Subject: Twelve-port MPO panel for our rack fibre enclosures

Hello,

We build rack-mounted fibre enclosures for data centres and telecom rooms. We need an MPO fibre adapter panel that closes one bay and joins twelve trunk cables at the rear to twelve patch cords at the front. We expect to use 20,000 a year. Please design the ports as well, because we no longer want to depend on other firms' adapters. They must follow IEC 61754-7 with opposed keys, and be UL 94 V-0.

Each bay has an opening 90 mm wide and 35.5 mm high in 1.5 mm steel sheet, with two plain 6.35 mm holes on its centre line, 100 mm apart. Panel faces are 109 x 35 mm, to line up with the neighbours. With all ports covered, nothing may stand more than 15 mm in front of the sheet's front face, where our transit cover sits, or more than 35 mm behind that face, where the cable tray folds up. A complete panel should weigh no more than 100 g. We want a flat front, without an open tray around the ports where loose cords can hook in.

A technician must be able to take the panel out from the front aisle without tools or loose parts. One damaged port must be replaceable without scrapping the panel. Any one cable, front or rear, may be pulled straight out with 45 N. Ports must last 1,000 matings at -40 to +75 °C. Each end of each port needs its own dust cover, which fingers can remove with less than 10 N.

The maker will be a general enclosure firm with sheet-metal, machining, casting, moulding, joining and finishing capacity, in house or nearby, and the usual hardware catalogues.

Regards,
Enclosure product manager

---

**Fitting twelve ports into 35 mm**

The port standard fixes the connector: its sleeve is 12.4 x 7.7 mm. I give the adapter an SC simplex footprint, 9.7 x 13.1 mm in the finished wall. Before coating, that cutout is 9.85 x 13.25.

Three rows of four, with the adapters lying flat, need 3 x 9.85 = 29.55 mm of cutout in 35 mm. Four webs of 1.36 mm are left, thinner than the sheet they are punched in. Two flat rows of six need 6 x 13.25 mm plus five webs of 2.25 mm, or 90.75 mm, and the opening is 90. Two rows of six upright adapters work. At a row pitch of 16 mm the webs are 2.75 mm between rows and 2.875 mm at the edges. At a column pitch of 14 mm, fingers get 6.3 mm between connector sleeves.

**How far back the ports must sit**

The simplest panel is one flat plate with the adapters' shoulders against its back. Each adapter reaches 8.6 mm forward of its shoulder and a dust cap adds 11.2, so the caps would stand 19.8 mm in front of the enclosure sheet. The limit is 15. The ports therefore have to sit at least 4.8 mm further back, and the 35 mm behind allows up to 12.2.

A single sheet folded into a hat would do that, but it leaves the open tray that the customer refuses. I use two pieces: a flat face plate with windows, and a shallow U-shaped bridge behind it that carries the adapters. The bridge's rear face stands 6.5 mm off the plate. The adapter's retaining clip reaches 6.25 mm forward of the shoulder, so it just stays behind the plate, and the port mouths end 0.6 mm proud of the front. The 5 mm gap between plate and bridge is open above and below, which gives access to the clips.

Could the bridge be moulded? Take 45 N on an inner column and treat the ends as hinges: 45 x 36.5 x 50.5 / 87 = 953 N·mm. The webs beside a column total 8.5 mm of 1.5 mm sheet, a section modulus of 3.2 mm³, so the stress is about 300 MPa if they share evenly. That breaks a glass-filled plastic and would bend mild DC01. The bridge is S355-class steel, bought as cold-rolled HC340LA strip. Its welded legs relieve the middle, and I estimate about 170 MPa, still to be tested. The face plate stays DC01, but each window leaves it only 5.2 mm of sheet, so its stress must be worked out before release.

Both are 1.5 mm thick. Together they weigh 44 g (5,570 mm³ of steel), and 2 mm sheet would add 15 g and use up the whole mass allowance.

At 20,000 a year both pieces suit progressive dies. The outer cutouts end 1.6 mm short of the bends, so they are punched after bending. A 15 mm column pitch would run them into the bends. Tenons 20 mm long on the bridge's legs pass through closed slots in the plate. They locate the bridge, are plug welded by TIG and are dressed flush. The pair is then powder coated as one.

**An adapter with two ends**

Each connector is held by two hooks, which spread over its 9.54 mm ridge and close towards its neck. Hooks moulded into the housing would be undercuts deep inside a narrow port. I make them as separate latch strips: one strip has an arm for each end of the adapter, and two strips serve both connectors. The housings then come off straight-pull cores.

An arm is 0.68 mm thick and moves 0.42 mm. The shorter one bends over 6.75 mm, so its strain is 3 x 0.68 x 0.42 / (2 x 6.75²) = 0.94%. Glass-filled PBT breaks at about 2% or more. Half of 45 N puts 14 MPa of tension in the arm, and the hook's 0.58 mm offset adds about 70 MPa of bending. PBT-GF30 breaks at about 120 MPa at room temperature, but the corner under the hook is drawn sharp, and at 75 °C the plastic is weaker. The corner needs a radius, and the hot pull must be tested. Its V-0 grade also suits the fire rating. Housings and strips all use it.

The housing splits into a rear half with shoulders and a front half that passes through the bridge. The front half's spigot is 0.15 mm tight a side in the rear half's socket, which is the melt for an ultrasonic shear weld. Over 1.2 mm of depth the weld covers about 44 mm², so 45 N gives 1 MPa. Spigot and socket sit 0.25 mm off centre, and the halves meet only with their keys opposed.

To hold the adapter in the bridge, screws lose at once: only 3 mm is free between rows. A moulded snap arm 0.6 mm thick with 0.5 mm of travel would leave 0.3 mm of wall over the key slot. A clip of 0.2 mm stainless 301 strip lies flush round the front half's neck. Its two tabs spring out in front of the bridge and catch about 0.5 mm a side when the adapter is centred.

**Covers and fasteners**

The dust caps are PP, moulded with a side core for the hollow nose. The latch hooks hold them by a ramped ridge, so they need no fixing of their own. The grip is 4 x 10 mm, which leaves 10 mm for fingers between columns.

The enclosure's holes have no thread, so thumbscrews would need nuts in the enclosure. I buy push-pull fasteners for a 6.35 mm hole and a 3.2 mm grip. A 3 mm push on the knob spreads three legs behind the sheet, and a pull lets them close. The plunger stays captive.

**Order of assembly**

Weld and coat the plate and bridge. Press two latch strips into each rear housing, slide a clip over each front housing's neck, join the halves and weld them with the horn on the shoulders. Push the twelve adapters into the bridge from the rear until the tabs click, then fit the 24 caps. Last, snap a grommet into each ear from the front and push in its plunger.

**Where the targets stand**

- Face 109 x 35 mm: met, before about 0.08 mm of coat a side. The bridge, 88.5 x 35 mm, passes the opening; once coated it has 0.35 mm to spare in height, which must cover all tolerances.
- Twelve ports to IEC 61754-7, keys opposed: drawn to the standard; to be tested with gauges. The sleeve pocket is only 1.8 mm deep, to keep the adapter short; check that against the standard before moulds are cut, and lengthen the housings if it falls short.
- Front projection: met, 13.3 mm at the caps and 13.2 at a pulled knob. Rear projection: met, about 29.5 mm with the clip's play.
- Mass: met, about 85 g.
- Flat front: met, though a 3 mm gap remains between the two adapters in each window.
- Removal without tools or loose parts: met, if the trunks are unplugged or have slack to follow the panel. The bought fastener may work lightly, by my estimate 4 to 9 N to push when dry and half that when damp, so check for accidental release. Paint on the enclosure's sheet takes the grip to 3.3 mm, beyond the part's 3.2, and strains the legs more; ask the supplier for one that covers it.
- Single port replaceable: met. With the panel out, slim tweezers reach the tabs through the gap.
- 45 N on a rear cable: to be tested. The plate is pulled against the enclosure, and the clip tabs carry the load.
- 45 N on a front cable: missed at the two outer columns on each side in damp conditions, by my estimate. The panel tips about its far edge, so the fasteners together see 45 x 25.5 / 17.5 = 66 N, and the nearer one 56 N from a corner port or 47 N from the next column in. I expect one to hold about 85 N dry but only 45 N damp, and less at 75 °C. Test the supplier's part first. Before release the grommet must change to one that holds more than 56 N both damp and at 75 °C, for instance a stiffer one in acetal, which takes up little water; damp and hot samples must prove it, and it may cost a firmer push on the knob or, if no catalogue lists one, a mould of our own. The model still has the present grommet.
- 1,000 matings: to be tested.
- -40 to +75 °C: to be tested. PP caps turn brittle in deep cold, so they need a grade toughened for -40 °C, not yet chosen.
- V-0: to be tested. The adapters' plastic is a V-0 grade, but such a rating holds only from a stated thickness, and the thinnest walls are about 0.3 mm: find a grade rated that thin, or thicken them. The PP caps are not V-0; they must become so unless the customer exempts them, which is still to be asked.
- Caps under 10 N: to be tested; I expect 6 to 9 N.
- 20,000 a year: not shown. Dies and moulds suit it, but it takes 240,000 welded adapters and 480,000 each of strips and caps, so cavities and cycle times must be worked out with the maker.

design.py (build123d, millimetres) builds the pieces and their assembly, and ends with product, the parts list, where each made piece names the folder of its shop programs. Its other words: bodies: what moves as one, the first standing still; joins: how the copies of a body hold; joints: a tree, each at 0 in the pose drawn; holds_by: the pair that keeps a setting, or hand, or load; flexible: thin and springy; stops: copies that meet at the end of a range; order: each copy with the way it comes from, and how far; show: about six seconds of the product at work; stands: false if it is held, hung or bolted down; mounted: what a wall, door or bench holds; comes_out: pulls right out; bends: pressed aside as the other moves; part_of: the larger machine; carries: the load of its use; yearly: how many are made in a year; spec: the ratings, loads, sizes and flows of such a product; tools: tool points with their payload.

FILE: design.py
"""Twelve-port MPO fibre adapter panel, with its rear toward -y."""
from math import cos, radians, sin, tan

from build123d import *


# Face plate and bridge: z runs rearward from the back of the plate
SHEET = 1.5
BEND_R = 1.2  # the least radius for the bridge's steel
PANEL_L, PANEL_H, PANEL_R = 109, 35, 2
BRIDGE_L, BRIDGE_D = 88.5, 6.5
COLUMNS, COLUMN_PITCH, ROWS, ROW_PITCH = 6, 14, 2, 16
CUTOUT_W, CUTOUT_H, CUTOUT_R = 9.85, 13.25, 0.5  # SC simplex cutout, 9.7 x 13.1 once coated
FASTENER_PITCH = 100
FASTENER_HOLE = 5.6
WINDOW_W, WINDOW_H, WINDOW_R = 10.4, 29.8, 1  # one for each column
TENON_H, TENON_PLAY = 20, 0.4  # the bridge's ends pass through the plate

# Adapter housings: z runs from the optical plane to a mouth
DRAFT = 0.5
BODY_W, BODY_H, BODY_R, MOUTH = 9.45, 12.95, 0.3, 10.1
FLANGE_H, FLANGE_T, FLANGE_R = 14.6, 3, 1
ROOT_W, ROOT_H = 9.6, 13.1  # the rear body is drafted from these down to its mouth
NOTCH_W, NOTCH_L, NOTCH_ARCH = 2.6, 2.1, 0.3
SEAM = FLANGE_T / 2
RECESS_END, PAD_W, PAD_FROM, LAND_W = 7.8, 4.2, 3.2, 3  # the front wall keeps its full height behind the latch arms
RELIEF_W, RELIEF_SLOPE = 6.4, 3  # room for the clip's leaves to give
SOCKET_W, SOCKET_H, SOCKET_R = 7.3, 12.1, 1  # takes the front housing's spigot
SOCKET_X = 0.25  # off centre, so that the halves meet only with their keys opposed
MELT, PILOT_PLAY, PILOT_L = 0.15, 0.02, 0.3  # the spigot is tight all round: the weld's shear joint

# MPO port to IEC 61754-7, with opposed keys
POCKET_W, POCKET_D, POCKET_DEPTH = 8, 12.65, 1.8  # takes the 12.4 x 7.7 sleeve; shallow in this short adapter
CHANNEL_W, CHANNEL_D, KEY_W, KEY_REACH = 5.05, 9.7, 2.6, 3.3
MOUTH_LEAD, CHANNEL_LEAD = 0.2, 0.4
HOOK_GAP, CATCH = 8.7, 8.3  # hooks catch the connector's 9.54 ridge
FLOOR = MOUTH - POCKET_DEPTH
SLOT_SPANS = ((0, 11), (3.2, 11.15), (6.5, 11.55), (FLOOR, 12))  # z and span: the slots follow the spread arms

# Latch strip: an arm for each port, and a tee that the housings trap
ARM_W, ARM_GAP, ARM_T, ARM_END = 2.4, 9.6, 0.68, 9.7
HOOK_BACK, HOOK_LAND, TIP_LEAD = 0.3, 0.25, 0.35  # the connector's sleeve rides up the tip and props the arm
TEE_W, TEE_T, TEE_L, TEE_Y, LATCH_PLAY = 4.4, 0.7, 1.5, 5.2, 0.1
RIB_W, RIB_H, RIB_SLOPE = 0.45, 0.2, 30  # a crush rib, 0.1 tight in the tee's seat

# Panel clip: a U round the neck of the front housing, with a leaf in each leg
CLIP_T, CLIP_R, CLIP_PLAY, LIP_L, PUNCH_R = 0.2, 1.2, 0.05, 2, 0.3
OPENING_W, OPENING_FROM, OPENING_TO = 9.2, 2.3, 7.1  # the bar at a leaf's root twists, and shares its travel
LEAF_W, LEAF_ROOT, LEAF_END = 5.2, 6.75, 2.6  # a leaf ends inside the cutout, so that its tab can't fold outward
LEAF_ANGLE, LEAF_FREE = 3, 1  # free, a leaf stands a degree further out, and so steadies the adapter
LEAF_NECK_W, LEAF_NECK_FROM, LEAF_SHOULDER = 2.2, 6.5, 5.8
TAB_W, TAB_ROOT, TAB_L, TAB_ANGLE = 2.6, 5.3, 2, 16  # a tab stands up from the leaf, in front of the bridge
SLIT_W, SLIT_END = 0.3, 5.6
CLIP_FROM, CLIP_TO = SEAM + CLIP_PLAY, RECESS_END - CLIP_PLAY
NECK_W, NECK_H = BODY_W - 2 * CLIP_T, BODY_H - 2 * CLIP_T
PAD_ROOM_W, PAD_ROOM_FROM = PAD_W + 2 * CLIP_T, PAD_FROM - CLIP_PLAY
OPENING = [(OPENING_W / 2, OPENING_FROM), (OPENING_W / 2, OPENING_TO), (LEAF_NECK_W / 2, OPENING_TO),  # half of what is cut round a leaf
           (LEAF_NECK_W / 2, LEAF_NECK_FROM), (LEAF_W / 2, LEAF_SHOULDER), (LEAF_W / 2, LEAF_END)]

# Dust cap: z runs outward from the mouth
COVER_W, COVER_H, COVER_T, EDGE_R = 8, 12.7, 2, 0.3
WAIST_W, WAIST_H, WAIST_Z, WAIST_FLARE = 1.9, 8.3, 7.8, 1
GRIP_W, GRIP_H, GRIP_T, GRIP_R, CAP_L = 4, 10, 1.2, 0.4, 11.2
TONGUE_W, TONGUE_T, TONGUE_L, TONGUE_Y = 2.4, 0.4, 1, 6.1
CAP_PLAY, NOSE_L, NOSE_TIP_D, NOSE_LEAD = 0.1, 9, 8.5, 1  # a long nose jams in the channel when the grip is knocked
RIDGE_D, RIDGE_RAMP = 9.54, 0.5  # the hooks hold the cap by this ridge
NIB_W, NIB_L, NIB_H, NIB_SLOPE, NIB_PITCH = 0.7, 1.6, 0.1, 60, 3.6  # four nibs, 0.03 tight in the channel
HOLLOW_W, HOLLOW_H, HOLLOW_R, HOLLOW_DEPTH, HOLLOW_TAPER = 3.2, 6.2, 1.2, 13, 3.5

# Bought push-pull fastener, for a 6.35 hole in 1.5 sheet: z runs rearward from the front of the plate
LEG_ANGLES, LEG_L, LEG_D, LEG_TIP_D, LEG_LEAD = (30, 150, 270), 7.5, 6.2, 5, 1.2
SLOT_ANGLE, SLOT_APEX = 30, 0.4  # wedge-shaped slots let the legs close to pass the plate
SHANK_D, BARB_D, BARB_Z = 5, 5.9, SHEET + 0.3  # both stay clear of their holes as the legs spread
LEG_WAIST_D, WEDGE_Z, WEDGE_L = 5.6, 3, 0.45  # the wedge locks behind the enclosure's sheet
BULB_D, BULB_TIP_D, BULB_L = 3, 2, 2.2
HEAD_D, HEAD_TOP, SKIRT_D, LEG_ROOT_Z = 8, -3.7, 6.4, -2.5  # the legs spring from inside a skirt that bears on the plate
BORE_D, LIPS_D, LIPS_L, CAM_L = 3.1, 1.8, 0.3, 1.3  # the plunger spreads the legs by lips at their ends
STROKE, PIN_D, PIN_NECK_D, CREST_D, DETENT_RAMP, END_PLAY = 3, 2.8, 1.7, 2.95, 0.15, 0.1
KNOB_D, KNOB_T, KNOB_R, KNOB_CROWN, STEM_D, STEM_L = 8.5, 1.8, 0.6, 0.2, 4.5, 3


def make_face_plate():
    with BuildPart() as plate:
        with BuildSketch():
            RectangleRounded(PANEL_L, PANEL_H, PANEL_R)
            with GridLocations(COLUMN_PITCH, 0, COLUMNS, 1):
                RectangleRounded(WINDOW_W, WINDOW_H, WINDOW_R, mode=Mode.SUBTRACT)
            with GridLocations(BRIDGE_L - SHEET, 0, 2, 1):  # slots for the tenons
                RectangleRounded(SHEET + TENON_PLAY, TENON_H + TENON_PLAY, TENON_PLAY, mode=Mode.SUBTRACT)
        extrude(amount=-SHEET)
        with GridLocations(FASTENER_PITCH, 0, 2, 1):
            Hole(FASTENER_HOLE / 2)
    return plate.part


def make_bridge():
    x, z = (BRIDGE_L - SHEET) / 2, BRIDGE_D - SHEET / 2
    with BuildPart() as bridge:
        with BuildSketch(Plane.XZ):
            with BuildLine():
                FilletPolyline((-x, -SHEET), (-x, z), (x, z), (x, -SHEET), radius=BEND_R + SHEET / 2)
            trace(line_width=SHEET)
        extrude(amount=PANEL_H / 2, both=True)
        with BuildSketch():  # shoulders beside the tenons
            Rectangle(BRIDGE_L, PANEL_H)
            Rectangle(BRIDGE_L, TENON_H, mode=Mode.SUBTRACT)
        extrude(amount=-SHEET, mode=Mode.SUBTRACT)
        with BuildSketch(Plane.XY.offset(BRIDGE_D)):
            with GridLocations(COLUMN_PITCH, ROW_PITCH, COLUMNS, ROWS):
                RectangleRounded(CUTOUT_W, CUTOUT_H, CUTOUT_R)
        extrude(amount=-SHEET, mode=Mode.SUBTRACT)
    return bridge.part


def arch(width, top, bottom, y=0):
    """An upright outline with an arched lower end."""
    x, spring = width / 2, bottom + NOTCH_ARCH
    with BuildSketch(Plane.XZ.offset(-y)) as outline:
        with BuildLine():
            Polyline((-x, spring), (-x, top), (x, top), (x, spring))
            ThreePointArc((x, spring), (0, bottom), (-x, spring))
        make_face()
    return outline.sketch


def port():
    """The room inside one end of an adapter."""
    with BuildPart() as room:
        with BuildSketch():  # guide channel and key slot
            Circle(CHANNEL_D / 2)
            Rectangle(CHANNEL_W, CHANNEL_D, mode=Mode.INTERSECT)
            Rectangle(KEY_REACH, KEY_W, align=(Align.MIN, Align.CENTER))
        extrude(amount=FLOOR - CHANNEL_LEAD, taper=-DRAFT)
        extrude(room.faces().sort_by(Axis.Z)[-1], CHANNEL_LEAD, taper=-45)
        for z, span in SLOT_SPANS:  # slots for the latch arms
            with BuildSketch(Plane.XY.offset(z)):
                Rectangle(ARM_W + LATCH_PLAY + 2 * z * tan(radians(DRAFT)), span)
        loft(ruled=True)
        with BuildSketch(Plane.XY.offset(FLOOR)):  # sleeve pocket
            Circle(POCKET_D / 2)
            Rectangle(POCKET_W, POCKET_D, mode=Mode.INTERSECT)
        extrude(amount=POCKET_DEPTH)
        extrude(arch(NOTCH_W, MOUTH, MOUTH - NOTCH_L), ROOT_H / 2, both=True)  # notches, where the pocket would break through
    return room.part


def pocket_sides(housing):
    """The two straight edges of the sleeve pocket at a mouth."""
    return housing.edges().filter_by(Axis.Y).group_by(Axis.Z)[-1].filter_by(lambda e: abs(abs(e.center().X) - POCKET_W / 2) < 0.01)


def socket():
    """The room in the flange for the spigot and, under it, for the tees of the latch strips."""
    with BuildPart() as room:
        with BuildSketch(), Locations((-SOCKET_X, 0)):
            RectangleRounded(SOCKET_W, SOCKET_H, SOCKET_R)
        extrude(amount=-SEAM)
        with BuildSketch(), GridLocations(0, 2 * TEE_Y + TEE_T + LATCH_PLAY, 1, 2):
            Rectangle(TEE_W + LATCH_PLAY, TEE_T + LATCH_PLAY)
        extrude(amount=TEE_L + LATCH_PLAY)
    return room.part


def make_rear_housing():
    with BuildPart() as housing:
        with BuildSketch():
            RectangleRounded(ROOT_W, FLANGE_H, FLANGE_R)
        extrude(amount=SEAM, both=True)
        with BuildSketch(Plane.XY.offset(SEAM)):
            RectangleRounded(ROOT_W, ROOT_H, BODY_R)
        extrude(amount=MOUTH - SEAM, taper=DRAFT)
        add(port(), mode=Mode.SUBTRACT)
        add(socket(), mode=Mode.SUBTRACT)
        chamfer(pocket_sides(housing), MOUTH_LEAD)
    return housing.part


def make_front_housing():
    with BuildPart() as housing:
        with BuildSketch(Plane.XY.offset(RECESS_END)):  # rim
            RectangleRounded(BODY_W, BODY_H, BODY_R)
        extrude(amount=MOUTH - RECESS_END)
        with BuildSketch(Plane.XY.offset(RECESS_END)):  # neck for the clip
            RectangleRounded(NECK_W, NECK_H, CLIP_R)
        extrude(amount=SEAM - RECESS_END, taper=DRAFT)
        with BuildSketch(Plane.XY.offset(RECESS_END)):  # pads behind the latch arms
            Rectangle(PAD_W, BODY_H)
        extrude(amount=PAD_FROM - RECESS_END, taper=DRAFT)
        with BuildSketch(Plane.XY.offset(SEAM)):  # lands for the clip's base
            Rectangle(LAND_W, NECK_H)
        extrude(amount=PAD_FROM - SEAM)
        with BuildSketch(Plane.XY.offset(SEAM)), GridLocations(BODY_W, 0, 2, 1):  # reliefs under the leaves
            Rectangle(BODY_W - SOCKET_W - 2 * (SOCKET_X + MELT), RELIEF_W)
        extrude(amount=RECESS_END - SEAM, taper=RELIEF_SLOPE, mode=Mode.SUBTRACT)
        for over, end in ((MELT, PILOT_L), (-PILOT_PLAY, 0)):  # spigot and its pilot
            with BuildSketch(Plane.XY.offset(SEAM)), Locations((SOCKET_X, 0)):
                RectangleRounded(SOCKET_W + 2 * over, SOCKET_H + 2 * over, SOCKET_R + over)
            extrude(amount=end - SEAM)
        add(port(), mode=Mode.SUBTRACT)
        chamfer(pocket_sides(housing), MOUTH_LEAD)
    return housing.part


def make_latch_strip():
    inner, outer, crest, hook = ARM_GAP / 2, ARM_GAP / 2 + ARM_T, HOOK_GAP / 2, CATCH + HOOK_BACK / 2
    tee = Plane((0, TEE_Y, (TEE_L + LATCH_PLAY) / 2), x_dir=(1, 0, 0), z_dir=(0, 1, 0))
    with BuildPart() as strip:
        with BuildSketch(Plane.YZ):
            Polygon((inner, 0), (outer, 0), (outer, ARM_END - TIP_LEAD), (outer - TIP_LEAD, ARM_END), (inner, ARM_END),
                    (crest, hook + HOOK_LAND), (crest, hook), (inner, hook - HOOK_BACK), align=None)
            mirror(about=Plane.XZ)
        extrude(amount=ARM_W / 2, both=True)
        with BuildSketch(tee):
            Rectangle(TEE_W, TEE_L)
        extrude(amount=TEE_T)
        with BuildSketch(tee.offset(TEE_T)):
            Rectangle(RIB_W, TEE_L)
        extrude(amount=RIB_H, taper=RIB_SLOPE)
    return strip.part


def make_panel_clip():
    x, y, bend = (NECK_W + CLIP_T) / 2, (NECK_H + CLIP_T) / 2, CLIP_R + CLIP_T / 2
    root = Vector(x, LEAF_ROOT)
    leaf, tab = (Vector(0, -1).rotate(Axis.Z, angle) for angle in (LEAF_ANGLE, TAB_ANGLE))
    knee = root + leaf * (LEAF_ROOT - TAB_ROOT)
    with BuildPart() as clip:
        with BuildSketch(Plane.XY.offset(CLIP_FROM)):  # half the base, a leg and its lip
            with BuildLine():
                FilletPolyline((0, -y), (x, -y), (x, y), (x - LIP_L, y), radius=bend)
            trace(line_width=CLIP_T)
        extrude(amount=CLIP_TO - CLIP_FROM, dir=(0, 0, 1))
        with BuildSketch(Plane.XZ), Locations((0, PAD_ROOM_FROM)):  # the base passes behind the housing's pad
            RectangleRounded(PAD_ROOM_W, MOUTH, PUNCH_R, align=(Align.CENTER, Align.MIN))
        extrude(amount=BODY_H, mode=Mode.SUBTRACT)
        with BuildSketch(Plane.YZ), Locations((0, OPENING_FROM)):  # the leaf's place
            Rectangle(LEAF_W, OPENING_TO - OPENING_FROM, align=(Align.CENTER, Align.MIN))
        extrude(amount=BODY_W, mode=Mode.SUBTRACT)
        with BuildSketch(Plane.XZ):  # leaf
            with BuildLine():
                FilletPolyline((x, OPENING_TO), root, root + leaf * (LEAF_ROOT - LEAF_END + SLIT_W / 2), radius=bend)
            trace(line_width=CLIP_T)
        extrude(amount=LEAF_W / 2, both=True)
        with BuildSketch(Plane.YZ) as opening:  # opening round the leaf
            Polygon(*OPENING, (0, LEAF_END), (0, OPENING_FROM), align=None)
            fillet([v for v in opening.vertices() if v.X > 0], PUNCH_R)
            with Locations((0, OPENING_FROM)):  # the tab's place, and a slit beside it
                Rectangle(TAB_W / 2 + SLIT_W, SLIT_END - SLIT_W / 2 - OPENING_FROM, align=Align.MIN)
            with Locations(((TAB_W + SLIT_W) / 2, SLIT_END - SLIT_W / 2)):
                Circle(SLIT_W / 2)
            mirror(about=Plane.YZ)
        extrude(amount=BODY_W, mode=Mode.SUBTRACT)
        with BuildSketch(Plane.XZ):  # tab
            with BuildLine():
                FilletPolyline(root + leaf * (LEAF_ROOT - SLIT_END), knee, knee + tab * TAB_L, radius=bend)
            trace(line_width=CLIP_T)
        extrude(amount=TAB_W / 2, both=True)
        mirror(about=Plane.YZ)
    return clip.part


def waisted(plane, cover, waist):
    """The cap's cover and neck, seen from one side."""
    end = ((waist + WAIST_FLARE) / 2, CAP_L - GRIP_T / 2)
    with BuildSketch(plane) as outline:
        with BuildLine():
            Polyline((cover / 2, COVER_T), (cover / 2, 0), (0, 0), (0, end[1]), end)
            ThreePointArc((cover / 2, COVER_T), (waist / 2, WAIST_Z), end)
        make_face()
        fillet(outline.vertices().group_by(Axis.Y)[1], 2 * EDGE_R)
        mirror(about=Plane.YZ)
    return outline.sketch


def cap_hollow():
    with BuildPart() as hollow:
        with BuildSketch(Plane.XY.offset(-NOSE_L)):
            RectangleRounded(HOLLOW_W, HOLLOW_H, HOLLOW_R)
        extrude(amount=HOLLOW_DEPTH, taper=HOLLOW_TAPER)
    return hollow.part


def make_dust_cap():
    hook = CATCH + HOOK_BACK / 2 - MOUTH
    with BuildPart() as cap:
        extrude(waisted(Plane.YZ, COVER_H, WAIST_H), COVER_W, dir=(1, 0, 0), taper=DRAFT)
        mirror(about=Plane.YZ)
        extrude(waisted(Plane.XZ, COVER_W, WAIST_W), COVER_H, both=True, mode=Mode.INTERSECT)
        fillet([e for e in cap.edges() if abs(e.center().X) > EDGE_R and e.bounding_box().size.Z > COVER_T], EDGE_R)
        with BuildPart(Plane.XY.offset(CAP_L - GRIP_T / 2)) as grip:
            Box(GRIP_W, GRIP_H, GRIP_T)
            fillet(grip.edges(), GRIP_R)
        with BuildPart():  # nose
            with BuildSketch(Plane.YZ):
                Polygon((0, COVER_T / 2), (0, -NOSE_L), (NOSE_TIP_D / 2, -NOSE_L), (RIDGE_D / 2, NOSE_LEAD - NOSE_L),
                        (RIDGE_D / 2, hook - RIDGE_RAMP), (HOOK_GAP / 2, hook), (HOOK_GAP / 2, COVER_T / 2), align=None)
            revolve()
            Box(CHANNEL_W - CAP_PLAY, COVER_H, 2 * NOSE_L, mode=Mode.INTERSECT)
        with Locations((0, 0, NOSE_LEAD - NOSE_L)):  # key, which shuts the key slot against dust
            Box(KEY_REACH - CAP_PLAY / 2, KEY_W - CAP_PLAY, NOSE_L - NOSE_LEAD + COVER_T / 2, align=(Align.MIN, Align.CENTER, Align.MIN))
        for side in (1, -1):  # nibs on the springy walls of the nose
            with BuildSketch(Plane.YZ.offset(side * (CHANNEL_W - CAP_PLAY) / 2)), Locations((0, NOSE_LEAD + NIB_L / 2 - NOSE_L)):
                with GridLocations(NIB_PITCH, 0, 2, 1):
                    Rectangle(NIB_W, NIB_L)
            extrude(amount=side * NIB_H, taper=NIB_SLOPE)
        for side in (1, -1):  # tongues lie in the notches of the mouth
            extrude(arch(TONGUE_W, COVER_T / 2, -TONGUE_L, side * TONGUE_Y), TONGUE_T / 2, both=True)
        add(cap_hollow(), mode=Mode.SUBTRACT)
    return cap.part


def make_grommet():
    flare, lips = HEAD_D * tan(radians(SLOT_ANGLE / 2)), LEG_L - LIPS_L
    with BuildPart() as grommet:
        with BuildSketch(Plane.XZ):  # legs
            Polygon((BORE_D / 2, LEG_ROOT_Z), (SHANK_D / 2, LEG_ROOT_Z), (SHANK_D / 2, BARB_Z), (BARB_D / 2, BARB_Z),  # snaps behind the plate
                    (LEG_WAIST_D / 2, WEDGE_Z), (LEG_D / 2, WEDGE_Z + WEDGE_L), (LEG_D / 2, LEG_L - LEG_LEAD), (LEG_TIP_D / 2, LEG_L),
                    (LIPS_D / 2, LEG_L), (LIPS_D / 2, lips), (BORE_D / 2, lips - CAM_L), align=None)
        revolve()
        for angle in LEG_ANGLES:  # a slot opposite each leg
            with BuildSketch(Plane.XY.offset(LEG_ROOT_Z).rotated((0, 0, angle))):
                Polygon((SLOT_APEX, 0), (SLOT_APEX - HEAD_D, flare), (SLOT_APEX - HEAD_D, -flare), align=None)
            extrude(amount=LEG_L - LEG_ROOT_Z, mode=Mode.SUBTRACT)
        with BuildSketch(Plane.XZ):  # head and skirt
            Polygon((BORE_D / 2, HEAD_TOP), (HEAD_D / 2, HEAD_TOP), (HEAD_D / 2, 0), (SKIRT_D / 2, 0),
                    (SKIRT_D / 2, LEG_ROOT_Z), (BORE_D / 2, LEG_ROOT_Z), align=None)
        revolve()
    return grommet.part


def make_plunger():
    """Drawn pulled: the grommet's lips lie in the neck, in front of the bulb."""
    stop, home = HEAD_TOP - STROKE, LEG_L - STROKE
    top, under = stop - STEM_L - KNOB_T, stop - STEM_L
    lips, bulb, tip = LEG_L - LIPS_L - END_PLAY, LEG_L + END_PLAY, LEG_L + BULB_L
    with BuildPart() as plunger:
        with BuildSketch(Plane.XZ) as section:
            Polygon((0, top - KNOB_CROWN), (KNOB_D / 2, top), (KNOB_D / 2, under), (STEM_D / 2, under + KNOB_CROWN),
                    (STEM_D / 2, stop), (PIN_D / 2, stop), (PIN_D / 2, home),  # the shank keeps the legs spread when locked
                    (CREST_D / 2, home + DETENT_RAMP), (CREST_D / 2, lips - CAM_L),  # crest of the cam, the detent
                    (PIN_NECK_D / 2, lips), (PIN_NECK_D / 2, bulb), (BULB_D / 2, bulb), (BULB_D / 2, LEG_L + BULB_L / 4),
                    (BULB_TIP_D / 2, tip), (0, tip), align=None)
            fillet([v for v in section.vertices() if v.X > 0 and v.Y < stop - STEM_L / 2], KNOB_R)
        revolve()
    return plunger.part


PANEL = Pos(0, 0, PANEL_H / 2) * Rot(90, 0, 0)
TURNED = Rot(0, 180, 0)  # the front end of an adapter, its key on the other side
ADAPTERS = [PANEL * at * Pos(0, 0, BRIDGE_D + SEAM) for at in GridLocations(COLUMN_PITCH, ROW_PITCH, COLUMNS, ROWS)]
FASTENERS = [PANEL * Pos(side * FASTENER_PITCH / 2, 0, -SHEET) for side in (-1, 1)]

if __name__ == "__main__":
    rear, front, strip, clip = make_rear_housing(), make_front_housing(), make_latch_strip(), make_panel_clip()
    cap, grommet, plunger = make_dust_cap(), make_grommet(), make_plunger()
    assembly = Compound(children=[
        PANEL * make_face_plate(),  # Face plate-1
        PANEL * make_bridge(),  # Bridge-1
        *[at * rear for at in ADAPTERS],  # Rear housing
        *[at * TURNED * front for at in ADAPTERS],  # Front housing
        *[at * Rot(0, 0, turn) * strip for at in ADAPTERS for turn in (0, 180)],  # Latch strip
        *[at * TURNED * clip for at in ADAPTERS],  # Panel clip
        *[at * end * Pos(0, 0, MOUTH) * cap for at in ADAPTERS for end in (Location(), TURNED)],  # Dust cap
        *[at * grommet for at in FASTENERS],  # Grommet
        *[at * plunger for at in FASTENERS],  # Plunger
    ])

REAR, FRONT = [0, -1, 0], [0, 1, 0]
NUMBERS, ENDS = range(1, len(ADAPTERS) + 1), (1, 2)
CAPS = [(2 * n - 1 + k, n, way) for n in NUMBERS for k, way in enumerate((REAR, FRONT))]  # cap, its adapter, its way out
PULLED = [(c, n, way) for c, n, way in CAPS if n in (6, 8)]
CAP_TRAVEL = 15

product = {
    "name": "Twelve-port MPO fibre adapter panel",
    "yearly": 20000,

    "pieces": {
        "Face plate": {"folder": "face_plate", "material": "steel DC01", "finish": "#232427 paint"},
        "Bridge": {"folder": "bridge", "material": "structural steel S355", "finish": "#232427 paint"},  # cold-rolled HC340LA strip
        "Rear housing": {"folder": "rear_housing", "material": "PBT-GF30 V0", "finish": "black plastic"},
        "Front housing": {"folder": "front_housing", "material": "PBT-GF30 V0", "finish": "black plastic"},
        "Latch strip": {"folder": "latch_strip", "material": "PBT-GF30 V0", "finish": "black plastic", "flexible": True},
        "Panel clip": {"folder": "panel_clip", "material": "stainless spring steel 301", "finish": "stainless steel", "flexible": True},
        "Dust cap": {"folder": "dust_cap", "material": "PP", "finish": "#6c7379 plastic"},
        "Grommet": {"bought": "push-pull fastener grommet (Nylatch type) for a 6.35 hole, grip 3.2", "material": "PA6", "finish": "black plastic",
                    "grams": 0.25, "flexible": True},
        "Plunger": {"bought": "push-pull fastener plunger (Nylatch type) for that grommet", "material": "PC", "finish": "black plastic", "grams": 0.3},
    },
    "bodies": {"panel": ["Face plate-1"], **{f"plunger {e}": [f"Plunger-{e}"] for e in ENDS},
               **{f"cap {c}": [f"Dust cap-{c}"] for c, _, _ in PULLED}},
    "joins": [
        ["Bridge-1", "Face plate-1", "weld"],  # TIG plug welds in the tenons' slots, dressed flush
        *[[f"Latch strip-{2 * n - k}", f"Rear housing-{n}", "press"] for n in NUMBERS for k in (0, 1)],
        *[[f"Front housing-{n}", f"Rear housing-{n}", "weld"] for n in NUMBERS],  # ultrasonic, the horn on the shoulders; drawn unmelted
        *[[f"Panel clip-{n}", "Bridge-1", "snap"] for n in NUMBERS],
        *[[f"Dust cap-{c}", f"Latch strip-{2 * n - k}", "snap"] for c, n, way in CAPS if (c, n, way) not in PULLED for k in (0, 1)],
        *[[f"Grommet-{e}", "Face plate-1", "snap"] for e in ENDS],
    ],
    "joints": [
        *[{"name": f"lock {e}", "type": "slide", "on": "panel", "moves": f"plunger {e}", "at": list(at.position), "axis": REAR,
           "range": [0, STROKE], "holds_by": [f"Grommet-{e}", f"Plunger-{e}"]} for e, at in zip(ENDS, FASTENERS)],
        *[{"name": f"uncap {c}", "type": "slide", "on": "panel", "moves": f"cap {c}", "at": list(ADAPTERS[n - 1].position), "axis": way,
           "range": [0, CAP_TRAVEL], "comes_out": True, "holds_by": [f"Latch strip-{2 * n}", f"Dust cap-{c}"]} for c, n, way in PULLED],
    ],
    "stops": [{"joint": f"lock {e}", "at": at, "between": [f"Plunger-{e}", f"Grommet-{e}"]} for e in ENDS for at in (0, STROKE)],
    "bends": [*[[f"Grommet-{e}", f"Plunger-{e}"] for e in ENDS],
              *[[f"Latch strip-{2 * n - k}", f"Dust cap-{c}"] for c, n, _ in PULLED for k in (0, 1)]],
    "order": [
        {"put": ["Face plate-1"]},
        {"put": ["Bridge-1"], "from": REAR, "travel": 10},  # welded, then powder coated as one
        *[step for n in NUMBERS for step in (
            {"group": f"adapter {n}", "steps": [
                {"put": [f"Rear housing-{n}"]},
                {"put": [f"Latch strip-{2 * n - 1}", f"Latch strip-{2 * n}"], "from": FRONT, "travel": 15},
                {"group": f"front {n}", "steps": [{"put": [f"Front housing-{n}"]}, {"put": [f"Panel clip-{n}"], "from": REAR, "travel": 10}]},
                {"put": [f"@front {n}"], "from": FRONT, "travel": 15}]},
            {"put": [f"@adapter {n}"], "from": REAR, "travel": 25})],
        *[{"put": [f"Dust cap-{c}" for c, _, way in CAPS if way == side], "from": side, "travel": CAP_TRAVEL} for side in (REAR, FRONT)],
        {"put": ["Grommet-1", "Grommet-2"], "from": FRONT, "travel": 12},
        {"put": ["Plunger-1", "Plunger-2"], "from": FRONT, "travel": 18},
    ],
    "show": [
        {"move": {"lock 1": STROKE, "lock 2": STROKE}, "seconds": 1.2},
        {"move": {f"uncap {c}": CAP_TRAVEL for c, _, _ in PULLED}, "seconds": 1.8},
        {"move": {f"uncap {c}": 0 for c, _, _ in PULLED}, "seconds": 1.8},
        {"move": {"lock 1": 0, "lock 2": 0}, "seconds": 1.2},
    ],
    "stands": False,
    "mounted": ["Face plate-1"],  # the plate lies on the enclosure, and the locked grommets hold it there
    "part_of": "rack-mounted fibre enclosure",
    "carries": [{"on": ["Latch strip-11", "Latch strip-12"], "newtons": 45, "way": REAR}],  # a pull on a trunk cable, by the two hooks
    "spec": {
        "size": [PANEL_L, None, PANEL_H], "grams": 85, "watts": 0,
        "mates": [["Rear housing-1", "MPO adapter"], ["Front housing-1", "MPO adapter"]],
        "swap": {"pull": FRONT, "grip": "Plunger-1", "release": "lock 1", "tools": False},  # both knobs are pulled
    },
}
